**Hand-over after the visit to the transformer maker**

They build oil-filled distribution transformers and need a low-voltage porcelain bushing. It carries one secondary conductor through the tank's earthed steel top plate and stands upright in the rain. Outside it ends in a flat four-hole terminal for cable lugs; inside, the winding lead is clamped to it.

**Volume and cost:** 20,000 a year, at most EUR 30 each ex works.

**Electrical:**
- 1.2 kV, 625 A continuous, 60 Hz; 15.6 kA for 2 s in a fault
- test voltages: 10 kV for one minute, 30 kV impulse
- at least 30 mm of surface path from live metal to tank, outside

**Tank, already tooled:**
- hole 71.2 mm, with a half-round tab of R5.5 centred on its edge to stop rotation
- plate 2 to 4 mm thick, painted, not machined
- flat clear circle of 105 mm round the hole, on both faces
- nothing deeper than 125 mm below the plate's outer face

**Connections:**
- outside: NEMA four-hole pad, 14.3 mm holes on a 44.45 mm square
- inside: lead lug with a 20 to 21 mm hole, up to 16 mm thick

**Duty:**
- oil up to 95 °C, tank pressure 0.5 bar, no leak round the porcelain or along the conductor
- cables pull 1,000 N sideways at the pad's centre, in any direction
- at most 2.6 kg complete, since the fitter holds it in place with one hand

**Service:** it goes in from outside and is fixed from inside with hand tools, without welding. The lead must come off without disturbing the conductor's oil seal.

**Our maker** is an electrical porcelain works with a small metal shop. Fired sizes scatter by 3% either way. There is no curing room for cement, and assembly is bench work with hand tools.

## Design

## What the brief loads

Three things set the sizes.

- **Fault current.** 15.6 kA for 2 s heats the conductor with no time to cool.
- **Side pull.** 1,000 N at the pad bends the terminal, its joint to the porcelain and the mounting.
- **Kiln scatter.** 3% on a 68 mm neck is 2 mm, so no fired face can be a close fit. Faces that must be true are ground, and grinding costs money.

Porcelain is weak in tension. The conductor should therefore squeeze it end to end, with a soft piece wherever its clamp would press on a rough fired face.

## Choosing the layout

| Question | Chosen | Weighed against it | Why that loses |
|---|---|---|---|
| Conductor | brass spade on a copper stud | one piece milled from copper | the block, 89 x 45 x 278 mm, is 10 kg of copper; EUR 30 won't buy it |
| Stud metal | copper | brass | a fault heats brass by about 250 K, far past soft solder's melting point |
| Fixing to tank | fingered steel nut on a porcelain thread | clamp ring with bolts outside the flange | about 120 mm across; 105 is free |
| | | solid iron ring nut, 92 x 62 x 20 mm | 0.5 kg, which brings the bushing to about 2.75 kg |
| Holding the stud | clamped by nuts | cemented in | no curing room |
| Nuts on the stud | three jam nuts, 10.7 high | full nuts, 16.3 high | 17 mm deeper: about 128 mm with the same room at the lug, against 125 |

## Getting current through

The lug's hole suits a 3/4 in stud, 19.05 mm. Its 3/4-10 thread leaves 215 mm², so 625 A gives 2.9 A/mm². In the fault, 73 A/mm² for 2 s heats copper by about 75 K. From oil at 95 °C it reaches 170 °C, 51 K below the 221 °C at which tin-silver solder melts. The load current's own rise above the oil comes on top, and must be measured to stay within those 51 K. On that condition the stud can be soldered into the spade.

The upper thread is 3/4-16, whose root is thicker. About 21 mm engages, and the stud tightens on a flat point at the bottom of the hole. The hole is blind, so oil creeping up the thread has no way out.

The blade is 9.5 mm thick. Just above the boss it is 60 mm wide, and the side pull acts 59.5 mm higher: 59.5 N m over 910 mm³ is 65 MPa, about half the forged brass's yield strength.

## Sealing the stud without trusting the spanner

A plain flat gasket under the collar would be squeezed by whatever torque the fitter uses, and would carry the cables' moment on rubber. Instead the gasket sits in a pocket 2.2 mm deep, and the collar's rim lands on a ground porcelain seat. The 3 mm gasket is always squeezed by 27%.

The first nut clamps with 8.5 kN at about 35 N m. The gasket takes up to an estimated 2.2 kN, so 6.3 kN stays on the rim. It tips at 6.3 kN x 22.5 mm = 142 N m; the cables apply 97.5 N m.

Copper grows more than porcelain: over 78.5 mm and 80 K, about 0.07 mm more. The stud stretches only 0.02 mm under the clamp, so bolted solid it would go slack. A disc spring pressed 0.7 mm follows the growth and loses about a tenth.

Between spring and porcelain, a steel washer spreads the load and a pressboard cushion keeps it off the fired face. The spade's key lies in a notch and takes the tightening torque. The notch's floor falls 8 degrees outward and drains the seat.

A second nut jams the first. The lead is clamped below them by a third nut and two brass washers, so removing it leaves the seal alone.

## Gripping porcelain that varies by 3%

A fired thread has to be coarse and round: pitch 10, crest 66, core 58. The nut is one stamping with eight fingers, whose tips follow the thread's helix on a 62 mm circle. They reach 2 mm inside the crest, and still 1 mm when the piece is fired small. The load flank stands 35 degrees from the plate's plane, square to the middle fingers, which push as struts. The lead angle of 2.9 degrees locks itself.

The nut pulls the flange down on a 4 mm gasket. At 6 kN, about 65 N m with the gasket oiled, it should squeeze to 2.8 mm under two ground lands.

## Making 20,000 a year

| Piece | Material | Process | What it asks of the shape |
|---|---|---|---|
| Insulator | porcelain | turned and cut green, glazed, fired; two seats ground | rounded edges, 0.5 mm stock on the seats |
| Spade | brass CW617N | hot forged, contact and seal faces milled, drilled, tapped | parting in the blade's middle plane, 3 degrees draft |
| Stud | copper ETP, hard drawn | turned from 3/4 in bar | full bar diameter between the threads |
| Grip nut | steel C45 | stamped soft, formed, hardened, blued | one thickness, round slot ends |
| Thrust washer | stainless steel 304 | stamped | strip thickness |
| Lead washer, 2 | brass C260 | stamped | strip thickness |
| Terminal and flange gaskets | rubber NBR | die cut | flat rings |
| Cushion | pressboard | die cut | flat ring |

Bought: three brass jam nuts, 3/4-10, and one stainless disc spring, 40 x 20.4 x 2.5 mm.

## Putting it together

1. Tin both threads and screw the stud hot into the spade, before any rubber is near.
2. Slide the terminal gasket into its pocket.
3. Pass the stud through the porcelain, key in notch.
4. Add cushion, thrust washer and spring; tighten the first nut and jam it with the second.
5. Add the lead washers and clamp nut, then slip on the flange gasket.
6. Supply the grip nut loose. It passes over the stud's nuts and is turned by its four tabs inside the tank. The fitter oils the flange gasket first.

## Check against the brief

| Target | Verdict |
|---|---|
| EUR 30 | not costed: prices for all pieces at 20,000 a year are still to be had; served by the two-piece conductor, the stampings, bought nuts and only two ground seats |
| 625 A | conductor sized at 2.9 A/mm² in the stud's thread; temperature rise to be tested |
| 15.6 kA, 2 s | to be tested; about 170 °C worked out, starting from the oil's 95 °C |
| 10 kV, 30 kV impulse | to be tested; 18 mm of porcelain at the tank, about 29 mm in height from grip nut to live washer, in oil |
| Surface path 30 mm | met: about 35 mm from the key |
| Hole and tab | fit met, paint included: on pieces fired 3% large, a 69 mm neck would clear the hole by only 0.13 mm on diameter, which paint can fill. At 68 mm it clears by 1.16 mm. The groove clears the tab by 0.13 mm, and the piece can move 0.58 mm away from it: together 0.71 mm, room for 0.35 mm of paint on the tab and on the edge opposite. Rotation stop missed on pieces fired 3% small: pushed away from the tab, their 66 mm neck overlaps it by only 0.26 mm, less than the 1 mm rounding of the groove's edges. Something must centre the neck in the hole; the model has no such part yet |
| Plate 2 to 4 mm | met: at least seven fingers engage |
| 105 mm circle | met: 92.5 mm, 95 mm fired large |
| 125 mm depth | met: 111 mm |
| Pad and lug | met: NEMA pattern; the clamp opens 18 mm |
| 0.5 bar, 95 °C oil, no leak | to be tested |
| 1,000 N sideways | missed on pieces fired 3% small: an estimated 86 MPa at the porcelain thread against 60 allowed. At nominal size the estimate is 56, but the collar may tip when hot, so that is to be tested too. The porcelain thread must get a thicker root, on a coarser pitch and with a grip nut to match; the size is to be worked out and may cost some of the 14 mm of spare depth. Type-test the smallest pieces. The model that follows has neither this thread nor the stronger spring asked for below; both hold up its release |
| 2.6 kg | met: 2.3 kg |
| Service | met: fitted from outside, hand tools, lead removable alone |

Still open:

- The flange gasket has no hard stop. Too much torque can crack the porcelain thread, and a dry gasket needs far more force for the same squeeze. The fitter must oil the gasket, and the grip nut's spanner must slip at a set torque, to be found by test on the smallest pieces.
- The fingers are stiff, so an uneven thread loads them unevenly. By estimate the slot ends then yield locally, so they must get a larger radius, its size to be worked out.
- Hot and bedded in, the collar may tip at 95 to 115 N m, close to the cables' 97.5. The stud then takes the rest. The disc spring must be stronger; what the key's notch then bears is to be worked out.
- The cushion keeps the stud 0.25 mm off the bore at nominal size; a piece fired large can lose that gap, so the bore must be widened before release.
- The brass is bare, so aluminium lugs would need a tinned spade. The buyer must say which lugs are used.

design.py (build123d, millimetres) builds the pieces and their assembly, and ends with product, the parts list, where each made piece names the folder of its shop programs. Its other words: bodies: what moves as one, the first standing still; joins: how the copies of a body hold; joints: a tree, each at 0 in the pose drawn; after: joints that move first; holds_by: the pair that keeps a setting, or hand, or load; stops: copies that meet at the end of a range; order: each copy with the way it comes from, and how far; show: about six seconds of the product at work; stands: false if it is held, hung or bolted down; mounted: what a wall, door or bench holds; comes_out: pulls right out; part_of: the larger machine; carries: the load of its use; yearly: how many are made in a year; spec: the ratings, loads, sizes and flows of such a product; tools: tool points with their payload.

FILE: design.py
"""Low-voltage porcelain transformer bushing, 1.2 kV, 625 A, with a four-hole spade, ready for mounting."""
from math import atan2, cos, degrees, hypot, pi, radians, sin, sqrt, tan

from build123d import *


# Stud and jam nuts: 3/4-10 UNC, ASME B1.1 and B18.2.2
STUD_D, STUD_PITCH = 19.05, 2.54
STUD_L, LOW_THREAD_L, CHAMFER_PER_PITCH = 175, 62, 0.7
TOP_PITCH, TOP_THREAD_L = 25.4 / 16, 24  # 3/4-16 UNF in the spade, for a thicker root
POINT_D, POINT_L, POINT_CHAMFER = 16.5, 6, 0.5  # the stud is tightened on this flat point
NUT_AF, NUT_H, NUT_FACE_D, NUT_CHAMFER_ANGLE = 28.6, 10.7, 27.5, 30

# Washers and gaskets: outside, bore, thickness
LEAD_WASHER = 37, 21, 1.9  # stock gauge for 2 mm
THRUST_WASHER = 45, 20.5, 3.04
CUSHION = 45, 19.5, 1.5  # keeps the steel off the porcelain and the stud off its bore
DISC_SPRING = 40, 20.4, 2.5  # holds the collar on its seat as the copper warms and cools
DISC_FREE_H, DISC_FITTED_H = 3.45, 2.75  # 8.5 kN at about 35 N m
TERMINAL_GASKET = 32, 19.1, 3  # sized for the collar's pocket, and drawn at its free thickness
FLANGE_GASKET = 92.5, 70, 4
FLANGE_SQUEEZE = 0.3  # under the seat's two lands; with the gasket oiled, 6 kN at about 65 N m

# Insulator: depths from its top face. Only the two gasket seats are ground; all else is used as fired and glazed
HEAD_D, HEAD_H, HEAD_R = 79, 24, 3
FLANGE_D, FLANGE_TOP, FLANGE_SEAT = 92, 30, 38
SHANK_D, SHANK_TOP, INSULATOR_L, EDGE_R = 55, 71, 92, 1
RECESS_D, NOTCH_W, NOTCH_EDGE_R = 50, 17, 0.8
NOTCH_FALL = 8  # the notch's floor falls away from the terminal seat and drains it
RECESS_DEPTH, FLOOR_R, BORE_D = 8.5, 2, 22
SEAT_D, SEAT_DEPTH = 46, 9  # the sunk terminal seat centres the collar
END_SEAT_D, END_SEAT_DEPTH = 47, 4.5  # takes cushion and thrust washer, and centres the stud
RING_D, RING_W = 83, 4  # ring groove in the flange seat: the gasket swells into it and is keyed
UNDERCUT, FLANGE_STOCK = 2.25, 0.5  # the undercut round the neck gives room to the gasket and the wheel
TANK_HOLE_D, GROOVE_R = 71.2, 6.5
NECK_D, NECK_END = 68, 44.35  # fired large, it still leaves room for paint in the tank's hole
CREST_D, CORE_D, PITCH = 66, 58, 10  # mounting thread, whose core runs on as a pilot
CREST_R, ROOT_R, FLANK = 1.2, 2.5, 35  # the flank stands square to the middle fingers
BACK_FLANK, BACK_R = 45, 2  # the unloaded flank buttresses the crest
THREAD_START, THREAD_TURNS, THREAD_GAP = 65.5, 2, 4  # the turns part by this angle under the groove
RUN_OUT_R = 12  # each turn runs out into the core on this radius round the tab

# Spade: heights from the collar's rim
BLADE_W, BLADE_T, BLADE_R, BLADE_ROOT_W = 89, 9.5, 16, 36
SPADE_H, SHOULDER_H = 135.5, 60
PAD_HOLE_D, PAD_PITCH, PAD_H = 14.3, 44.45, 97.5  # NEMA four-hole pad
BOSS_D, DOME_H = 38, 19
COLLAR_D, COLLAR_H, COLLAR_RISE, COLLAR_R = 45, 4, 0.5, 1.5
KEY_W, KEY_REACH, KEY_TOP, KEY_R = 12.5, 36.5, 8.5, 1.5
KEY_BOTTOM = 1.8
POCKET_D, POCKET_DEPTH = 38, 2.2  # the collar's rim lands on the porcelain at 27 % squeeze and 83 % fill
TAP_DRILL_D, STUD_IN, TAP_DEPTH = 17.5, 32.5, 30
WELL_D, WELL_DEPTH = 20.5, 4.5  # takes the thread's run-out and spare solder
DRAFT = 3  # forging draft on the rims of blade and key

# Grip nut: depths from the land that bears on the tank
GRIP_D = 92
STRIP_T, BEND_R = 1.52, 2.3
BEND_OUT_R = BEND_R + STRIP_T
LAND_IN_R, LAND_OUT_R = 41.5, GRIP_D / 2 - BEND_OUT_R
LAND_MID_R = (LAND_IN_R + LAND_OUT_R) / 2
TABS, TAB_W, TAB_H = 4, 27.5, 14
LIP_H, RELIEF_W, RELIEF_AT = 2.5, 4, 43
FINGERS, FIRST_FINGER_AT = 8, 45
FINGER_TIP_D, FIRST_FINGER_H = 62, 17  # all tips on one diameter and one helix
SLOT_W, SLOT_SLOPE, SLOT_OPENING = 3.5, 54, 12
SLOT_DROP = 3  # all slots end below the bend, so that the ring is a channel all round
FINGER_STEP, LEAD_ANGLE = 360 / FINGERS, degrees(atan2(PITCH, pi * FINGER_TIP_D))

FREE_TURNS, GRIP_TURN, NUT_TURN = 13, 216, 30
TIP_PLAY = 0.1  # between a finger's tip and the load flank
TIP_LIFT = (CREST_R / cos(radians(FLANK)) + TIP_PLAY
            + ((CREST_D - FINGER_TIP_D) / 2 - CREST_R) * tan(radians(FLANK)))
GRIP_DROP = THREAD_START + (FREE_TURNS - (GRIP_TURN + FIRST_FINGER_AT) / 360) * PITCH - TIP_LIFT - FIRST_FINGER_H
GASKET_GAP, CLAMP_GAP = 10, 18
GRIP_Z = FIRST_FINGER_H + PITCH / FINGERS / 4 + STRIP_T * tan(radians(FLANK))
TOP_Z = GRIP_Z + GRIP_DROP
SPADE_Z = TOP_Z - SEAT_DEPTH
STUD_Z = SPADE_Z + STUD_IN - STUD_L
GASKET_Z = TOP_Z - FLANGE_SEAT - GASKET_GAP - FLANGE_GASKET[2]
CUSHION_Z = TOP_Z - INSULATOR_L + END_SEAT_DEPTH - CUSHION[2]
THRUST_Z = CUSHION_Z - THRUST_WASHER[2]
SPRING_Z = THRUST_Z - DISC_FITTED_H
UPPER_WASHER_Z = SPRING_Z - 2 * NUT_H - LEAD_WASHER[2]
LOWER_WASHER_Z = UPPER_WASHER_Z - CLAMP_GAP - LEAD_WASHER[2]


def thread_turn():
    """One right-hand turn of the porcelain's round buttress thread, from the groove on +x round to it."""
    root = CORE_D / 2 - 0.1
    with BuildPart() as turn:
        with BuildLine() as path:
            Helix(PITCH, PITCH * (1 - THREAD_GAP / 360), CORE_D / 2)
        with BuildSketch(Plane.XZ):
            with BuildLine():
                crest = CenterArc((CREST_D / 2 - CREST_R, 0), CREST_R, BACK_FLANK - 90, 180 - FLANK - BACK_FLANK)
                for start, angle, radius, side in ((crest @ 1, FLANK, ROOT_R, 1), (crest @ 0, BACK_FLANK, BACK_R, -1)):
                    run = CREST_D / 2 - root - (CREST_R + radius) * (1 - sin(radians(angle)))
                    flank = PolarLine(start, run, side * (180 - angle), length_mode=LengthMode.HORIZONTAL)
                    blend = JernArc(flank @ 1, flank % 1, radius, side * (angle - 90))
                    Line(blend @ 1, (root - 2 * ROOT_R, 0))
            make_face()
        sweep(path=Wire([path.edge().trim(0, 0.5), path.edge().trim(0.5, 1)]), is_frenet=True)
        with PolarLocations(root - 0.2 + RUN_OUT_R, 1, -THREAD_GAP / 2):
            Hole(RUN_OUT_R)
        ends = turn.faces().filter_by(GeomType.CYLINDER).edges()
        fillet(ends.filter_by(lambda e: hypot(e.center().X, e.center().Y) > root), EDGE_R)
    return Pos(0, 0, PITCH * THREAD_GAP / 720) * Rot(0, 0, THREAD_GAP / 2) * turn.part


def fired_insulator():
    """The porcelain as it leaves the kiln."""
    seat, end = -FLANGE_SEAT - FLANGE_STOCK, -INSULATOR_L
    bore, core, neck = BORE_D / 2, CORE_D / 2, NECK_D / 2
    turn = thread_turn()
    with BuildPart() as insulator:
        with BuildSketch(Plane.XZ) as section:
            Polygon((RECESS_D / 2, 0), (RECESS_D / 2, -RECESS_DEPTH), (bore, -RECESS_DEPTH),
                    (bore, end + END_SEAT_DEPTH), (END_SEAT_D / 2, end + END_SEAT_DEPTH), (END_SEAT_D / 2, end),
                    (SHANK_D / 2, end), (SHANK_D / 2, SHANK_D / 2 - core - SHANK_TOP),
                    (core, -SHANK_TOP), (core, (core - neck) * tan(radians(FLANK)) - NECK_END), (neck, -NECK_END),
                    (neck, seat + UNDERCUT), (neck + UNDERCUT, seat + UNDERCUT), (neck + 2 * UNDERCUT, seat),
                    ((RING_D - RING_W) / 2, seat), (RING_D / 2, seat + RING_W / 2), ((RING_D + RING_W) / 2, seat),
                    (FLANGE_D / 2, seat), (FLANGE_D / 2, -FLANGE_TOP), (HEAD_D / 2, -HEAD_H), (HEAD_D / 2, 0),
                    align=None)
            fillet(section.vertices().filter_by(lambda v: v.Y < -SEAT_DEPTH), EDGE_R)
            fillet(section.vertices().group_by(Axis.Y)[-2], FLOOR_R)
            fillet(section.vertices().group_by(Axis.Y)[-1].sort_by(Axis.X)[0], EDGE_R)
            fillet(section.vertices().group_by(Axis.Y)[-1].sort_by(Axis.X)[-1], HEAD_R)
        revolve()
        # Notch for the spade's key; its floor meets the terminal seat at the collar's edge
        with BuildSketch(Plane.YZ.rotated((0, NOTCH_FALL, 0))):
            RectangleRounded(NOTCH_W, 2 * SEAT_DEPTH - COLLAR_D * tan(radians(NOTCH_FALL)), EDGE_R)
        extrude(amount=HEAD_D, mode=Mode.SUBTRACT)
        fillet(insulator.edges(Select.NEW), NOTCH_EDGE_R)
        # Groove for the tank's tab, right up to the flange
        with BuildSketch(Plane.XY.offset(seat)):
            with Locations((TANK_HOLE_D / 2, 0)):
                Circle(GROOVE_R)
        extrude(amount=end - seat, mode=Mode.SUBTRACT)
        fillet(insulator.edges(Select.NEW).filter_by(Axis.Z).filter_by(lambda e: e.center().X > core + EDGE_R), EDGE_R)
        # The last turn runs out into the neck, where no finger bears, without its root radius
        with Locations([(0, 0, n * PITCH - THREAD_START) for n in range(THREAD_TURNS)]):
            add(turn)
    return insulator.part


def make_insulator():
    fired = fired_insulator()
    with BuildPart() as insulator:
        add(fired)
        # The two ground seats
        Hole(SEAT_D / 2, SEAT_DEPTH)
        with BuildSketch(Plane.XY.offset(-FLANGE_SEAT)):
            Circle(FLANGE_D)
            Circle(NECK_D / 2 + UNDERCUT, mode=Mode.SUBTRACT)
        extrude(amount=-UNDERCUT, mode=Mode.SUBTRACT)
    return insulator.part


def spade_body(stock=0):
    """The spade without holes; as forged it has milling stock on both faces of the blade."""
    with BuildPart() as body:
        # Key
        with BuildSketch(Plane.XZ):
            with Locations((0, KEY_BOTTOM)):
                Rectangle(KEY_REACH, KEY_TOP - KEY_BOTTOM, align=Align.MIN)
        extrude(amount=KEY_W / 2, taper=DRAFT)
        fillet(body.edges().filter_by(lambda e: e.center().Y < -KEY_R), KEY_R)
        # Blade
        with BuildSketch(Plane.XZ) as blade:
            Polygon((0, DOME_H), (BLADE_ROOT_W / 2, DOME_H), (BLADE_W / 2, SHOULDER_H), (BLADE_W / 2, SPADE_H),
                    (0, SPADE_H), align=None)
            mirror(about=Plane.YZ)
            fillet(blade.vertices().group_by(Axis.Y)[-1], BLADE_R)
        extrude(amount=BLADE_T / 2 + stock, taper=DRAFT)
        if stock:
            fillet(body.edges(Select.LAST).group_by(Axis.Y)[0], stock)
        mirror(about=Plane.XZ)
        # Collar and domed boss
        with BuildSketch(Plane.XZ) as boss:
            with BuildLine():
                Polyline((0, DOME_H + BOSS_D / 2), (0, 0), (COLLAR_D / 2, 0), (COLLAR_D / 2, COLLAR_H),
                         (BOSS_D / 2, COLLAR_H + COLLAR_RISE), (BOSS_D / 2, DOME_H))
                CenterArc((0, DOME_H), BOSS_D / 2, 0, 90)
            make_face()
            fillet(boss.vertices().filter_by_position(Axis.Y, COLLAR_R, KEY_TOP), COLLAR_R)
        revolve()
    return body.part


def make_spade():
    body = spade_body()
    with BuildPart() as spade:
        add(body)
        with Locations(Plane.XZ * Pos(0, PAD_H)), GridLocations(PAD_PITCH, PAD_PITCH, 2, 2):
            Hole(PAD_HOLE_D / 2)
        # Gasket pocket and blind tapped hole: no oil passes along the thread
        for diameter, depth in ((POCKET_D, POCKET_DEPTH), (WELL_D, WELL_DEPTH), (STUD_D, TAP_DEPTH),
                                (TAP_DRILL_D, STUD_IN)):
            Hole(diameter / 2, depth)
    return spade.part


def make_stud():
    with BuildPart() as stud:
        with BuildSketch():
            Circle(STUD_D / 2)
        extrude(amount=STUD_L - POINT_L)
        chamfer(stud.edges().sort_by(Axis.Z)[0], CHAMFER_PER_PITCH * STUD_PITCH)
        chamfer(stud.edges().sort_by(Axis.Z)[-1], (STUD_D - POINT_D) / 2)
        extrude(stud.faces().sort_by(Axis.Z)[-1], POINT_L)
        chamfer(stud.edges().sort_by(Axis.Z)[-1], POINT_CHAMFER)
    return stud.part


def flat_ring(outside, bore, thickness):
    with BuildPart() as ring:
        with BuildSketch():
            Circle(outside / 2)
            Circle(bore / 2, mode=Mode.SUBTRACT)
        extrude(amount=thickness)
    return ring.part


def make_lead_washer():
    return flat_ring(*LEAD_WASHER)


def make_thrust_washer():
    return flat_ring(*THRUST_WASHER)


def make_cushion():
    return flat_ring(*CUSHION)


def make_disc_spring():
    """As fitted: the inner edge stands on the nut, the outer edge bears on the thrust washer."""
    outside, bore, thickness = DISC_SPRING
    with BuildPart() as disc:
        with BuildSketch(Plane.XZ):
            Polygon((bore / 2, 0), (outside / 2, DISC_FITTED_H - thickness), (outside / 2, DISC_FITTED_H),
                    (bore / 2, thickness), align=None)
        revolve()
    return disc.part


def make_terminal_gasket():
    return flat_ring(*TERMINAL_GASKET)


def make_flange_gasket():
    return flat_ring(*FLANGE_GASKET)


def make_jam_nut():
    reach = NUT_H / 2 / tan(radians(NUT_CHAMFER_ANGLE))
    with BuildPart() as nut:
        with BuildSketch():
            RegularPolygon(NUT_AF / 2, 6, major_radius=False)
        extrude(amount=NUT_H)
        with BuildSketch(Plane.XZ):
            Polygon((STUD_D / 2, 0), (NUT_FACE_D / 2, 0), (NUT_FACE_D / 2 + reach, NUT_H / 2),
                    (NUT_FACE_D / 2, NUT_H), (STUD_D / 2, NUT_H), align=None)
        revolve(mode=Mode.INTERSECT)
    return nut.part


def finger_form(n):
    """Depth, bend angle and straight length of finger n: the tips rise on the thread's helix."""
    depth = FIRST_FINGER_H - n * PITCH / FINGERS
    inward, down = LAND_IN_R - FINGER_TIP_D / 2, depth - BEND_OUT_R
    length = sqrt(inward ** 2 + down ** 2 - BEND_OUT_R ** 2)
    return depth, degrees(atan2(down, inward) + atan2(BEND_OUT_R, length)), length


def strip_section(radius, bend, leg):
    """The strip from the middle of the land to this radius, bent down (inward if positive), then straight."""
    with BuildSketch() as section:
        with BuildLine():
            top = CenterArc((radius, -BEND_OUT_R), BEND_OUT_R, 90, bend)
            under = CenterArc((radius, -BEND_OUT_R), BEND_R, 90, bend)
            Polyline(top @ 1, top @ 1 + (top % 1) * leg, under @ 1 + (under % 1) * leg, under @ 1)
            Polyline(top @ 0, (LAND_MID_R, 0), (LAND_MID_R, -STRIP_T), under @ 0)
        make_face()
    return section.sketch


def finger_slot():
    """The room between two fingers, on +x: round at the root, it opens as the fingers go down."""
    run = FIRST_FINGER_H + BEND_OUT_R
    mouth = SLOT_W / 2 + (run - SLOT_DROP) * tan(radians(SLOT_OPENING))
    with BuildPart() as slot:
        with BuildSketch(Plane(Pos(LAND_IN_R, 0, -BEND_OUT_R) * Rot(0, -SLOT_SLOPE, 0))):
            with BuildLine():
                flanks = Polyline((-SLOT_DROP, SLOT_W / 2), (-run, mouth), (-run, -mouth), (-SLOT_DROP, -SLOT_W / 2))
                TangentArc(flanks @ 1, flanks @ 0, tangent=flanks % 1)
            make_face()
        extrude(amount=2 * BEND_OUT_R, both=True)
    return slot.part


def tip_seat(n):
    """What lies below the tip of finger n, which follows the thread's lead and bears flat on its flank."""
    flank = [(r, (FINGER_TIP_D / 2 - r) * tan(radians(FLANK))) for r in (FINGER_TIP_D / 2 - 0.5, GRIP_D / 2)]
    with BuildPart() as seat:
        with BuildSketch(Plane.XZ):
            Polygon((0, flank[0][1]), *flank, (GRIP_D / 2, -FIRST_FINGER_H), (0, -FIRST_FINGER_H), align=None)
        revolve()
    return Pos(0, 0, -finger_form(n)[0]) * Rot(LEAD_ANGLE, 0, 180) * seat.part


def grip_finger(n):
    """Finger n with its share of the land, in its place round the axis."""
    _, angle, length = finger_form(n)
    section, slot, seat = strip_section(LAND_IN_R, angle, length + 1), finger_slot(), tip_seat(n)
    with BuildPart() as finger:
        with BuildSketch(Plane.XZ.rotated((0, 0, -FINGER_STEP / 2))):
            add(section)
        revolve(revolution_arc=FINGER_STEP)
        with PolarLocations(0, 2, -FINGER_STEP / 2, 2 * FINGER_STEP):
            add(slot, mode=Mode.SUBTRACT)
        add(seat, mode=Mode.SUBTRACT)
    return finger.part.rotate(Axis.Z, FIRST_FINGER_AT + n * FINGER_STEP)


def make_grip_nut():
    skirt = strip_section(LAND_OUT_R, -90, TAB_H - BEND_OUT_R)
    fingers = [grip_finger(n) for n in range(FINGERS)]
    with BuildPart() as nut:
        with BuildSketch(Plane.XZ):
            add(skirt)
        revolve()
        # Reliefs beside the tabs that take the tool
        with BuildSketch():
            with PolarLocations(RELIEF_AT + RELIEF_W / 2, TABS), GridLocations(0, TAB_W + RELIEF_W, 1, 2):
                SlotCenterToCenter(RELIEF_W, RELIEF_W)
        extrude(amount=-TAB_H, mode=Mode.SUBTRACT)
        # Between the tabs the skirt is only a lip
        with BuildSketch(Plane.XY.offset(-LIP_H)):
            Circle(GRIP_D)
            with PolarLocations(GRIP_D / 2, TABS):
                Rectangle(TAB_W, TAB_W + RELIEF_W, mode=Mode.SUBTRACT)
        extrude(amount=-TAB_H, mode=Mode.SUBTRACT)
        add(fingers)
    return nut.part


if __name__ == "__main__":
    jam_nut, lead_washer = make_jam_nut(), make_lead_washer()
    assembly = Compound(children=[
        Location((0, 0, TOP_Z)) * make_insulator(),  # Insulator-1
        Location((0, 0, SPADE_Z)) * make_spade(),  # Spade-1
        Location((0, 0, STUD_Z)) * make_stud(),  # Stud-1
        Location((0, 0, SPADE_Z)) * make_terminal_gasket(),  # Terminal gasket-1
        Location((0, 0, CUSHION_Z)) * make_cushion(),  # Cushion-1
        Location((0, 0, THRUST_Z)) * make_thrust_washer(),  # Thrust washer-1
        Location((0, 0, SPRING_Z)) * make_disc_spring(),  # Disc spring-1
        Location((0, 0, SPRING_Z - NUT_H), NUT_TURN) * jam_nut,  # Jam nut-1
        Location((0, 0, SPRING_Z - 2 * NUT_H), NUT_TURN) * jam_nut,  # Jam nut-2
        Location((0, 0, UPPER_WASHER_Z)) * lead_washer,  # Lead washer-1
        Location((0, 0, LOWER_WASHER_Z)) * lead_washer,  # Lead washer-2
        Location((0, 0, LOWER_WASHER_Z - NUT_H), NUT_TURN) * jam_nut,  # Jam nut-3
        Location((0, 0, GASKET_Z)) * make_flange_gasket(),  # Flange gasket-1
        Location((0, 0, GRIP_Z), GRIP_TURN) * make_grip_nut(),  # Grip nut-1
    ])

UP, DOWN = [0, 0, 1], [0, 0, -1]
CLAMP_OFF = 360 * (STUD_Z - LOWER_WASHER_Z) / STUD_PITCH
CLAMP_SHUT = 360 * CLAMP_GAP / STUD_PITCH
GRIP_HOME = 360 * (GASKET_Z + GASKET_GAP + FLANGE_SQUEEZE * FLANGE_GASKET[2] - GRIP_Z) / PITCH
DISC_NAME = "disc spring {} x {} x {}, free height {}, stainless, 8500 N".format(*DISC_SPRING, DISC_FREE_H)


def thread(male, pitch, start, end):
    return {"male": male, "d": STUD_D, "pitch": pitch, "from": [0, 0, start], "to": [0, 0, end]}


product = {
    "name": "Low-voltage porcelain transformer bushing, 1.2 kV, 625 A",
    "yearly": 20000,
    "part_of": "oil-filled distribution transformer",
    "stands": False,
    "mounted": ["Insulator-1"],
    "pieces": {
        "Insulator": {"folder": "insulator", "material": "porcelain", "finish": "#e8e8ec glaze"},
        "Spade": {"folder": "spade", "material": "brass CW617N", "finish": "brass",
                  "threads": [thread(False, TOP_PITCH, WELL_DEPTH, TAP_DEPTH)]},
        "Stud": {"folder": "stud", "material": "copper ETP", "finish": "copper",
                 "threads": [thread(True, STUD_PITCH, 0, LOW_THREAD_L),
                             thread(True, TOP_PITCH, STUD_L - POINT_L - TOP_THREAD_L, STUD_L - POINT_L)]},
        "Terminal gasket": {"folder": "terminal_gasket", "material": "rubber NBR", "finish": "black rubber"},
        "Flange gasket": {"folder": "flange_gasket", "material": "rubber NBR", "finish": "black rubber"},
        "Thrust washer": {"folder": "thrust_washer", "material": "stainless steel 304", "finish": "stainless steel"},
        "Cushion": {"folder": "cushion", "material": "pressboard", "finish": "#b08a50 card"},
        "Lead washer": {"folder": "lead_washer", "material": "brass C260", "finish": "brass"},
        "Grip nut": {"folder": "grip_nut", "material": "steel C45", "finish": "#26260e blackened steel"},
        "Jam nut": {"bought": "hex jam nut 3/4-10 UNC, ASME B18.2.2, brass", "material": "brass", "finish": "brass",
                    "grams": 38, "threads": [thread(False, STUD_PITCH, 0, NUT_H)]},
        "Disc spring": {"bought": DISC_NAME, "material": "stainless spring steel 301", "finish": "stainless steel",
                        "grams": 18},
    },
    "bodies": {"bushing": ["Insulator-1"], "gasket": ["Flange gasket-1"], "grip nut": ["Grip nut-1"],
               "clamp nut": ["Jam nut-3", "Lead washer-2"]},
    # Both threads are tinned with tin-silver solder, and the stud is screwed home hot, which leaves the copper hard
    "joins": [["Stud-1", "Spade-1", "solder"]],
    "joints": [
        # The flange gasket has play on the shank: a hand pushes it up, and the tank wall then traps it
        {"name": "gasket", "type": "slide", "on": "bushing", "moves": "gasket", "at": [0, 0, GASKET_Z], "axis": UP,
         "range": [SPRING_Z - GASKET_Z, GASKET_GAP], "comes_out": True, "holds_by": "posed"},
        {"name": "mount", "type": "screw", "on": "bushing", "moves": "grip nut", "at": [0, 0, GRIP_Z], "axis": UP,
         "pitch": PITCH, "range": [0, GRIP_HOME], "after": {"gasket": GASKET_GAP}, "comes_out": True},
        {"name": "clamp", "type": "screw", "on": "bushing", "moves": "clamp nut", "at": [0, 0, LOWER_WASHER_Z],
         "axis": UP, "pitch": STUD_PITCH, "range": [CLAMP_OFF, CLAMP_SHUT], "comes_out": True},
    ],
    "stops": [
        {"joint": "gasket", "at": GASKET_GAP, "between": ["Flange gasket-1", "Insulator-1"]},
        {"joint": "mount", "at": GRIP_HOME, "between": ["Grip nut-1", "Flange gasket-1"]},
        {"joint": "clamp", "at": CLAMP_SHUT, "between": ["Lead washer-2", "Lead washer-1"]},
    ],
    # The grip nut is only laid ready; it is screwed on inside the tank
    "order": [
        {"put": ["Spade-1"]},
        {"put": ["Stud-1"], "from": DOWN, "travel": STUD_L},
        *[{"put": [copy], "from": DOWN, "travel": STUD_L} for copy in (
            "Terminal gasket-1", "Insulator-1", "Cushion-1", "Thrust washer-1", "Disc spring-1", "Jam nut-1",
            "Jam nut-2", "Lead washer-1", "Lead washer-2", "Jam nut-3", "Flange gasket-1", "Grip nut-1")],
    ],
    "show": [
        {"move": {"gasket": GASKET_GAP}, "seconds": 1},
        {"move": {"mount": GRIP_HOME}, "seconds": 3.5},
        {"move": {"clamp": CLAMP_SHUT}, "seconds": 2},
    ],
    "carries": [{"on": ["Spade-1"], "newtons": 1000, "way": [1, 0, 0]}],  # side pull of the cables
    "spec": {
        "volts": 1200, "amps": 625, "hz": 60, "ka": 15.6, "bil_kv": 30, "watts_lost": 12, "cooling": "ONAN",
        "size": [FLANGE_GASKET[0], FLANGE_GASKET[0], None], "grams": 2300,
        "mates": [["Spade-1", "NEMA pad 4"], ["Stud-1", "3/4-10"], ["Insulator-1", "bushing shank for tank hole 71.2"]],
        "swap": {"pull": UP, "grip": "Spade-1", "release": "mount", "live": False, "tools": True},
        "loads": [{"in": "Insulator-1", "bar": 0.5}],  # tank pressure in the bore
    },
}
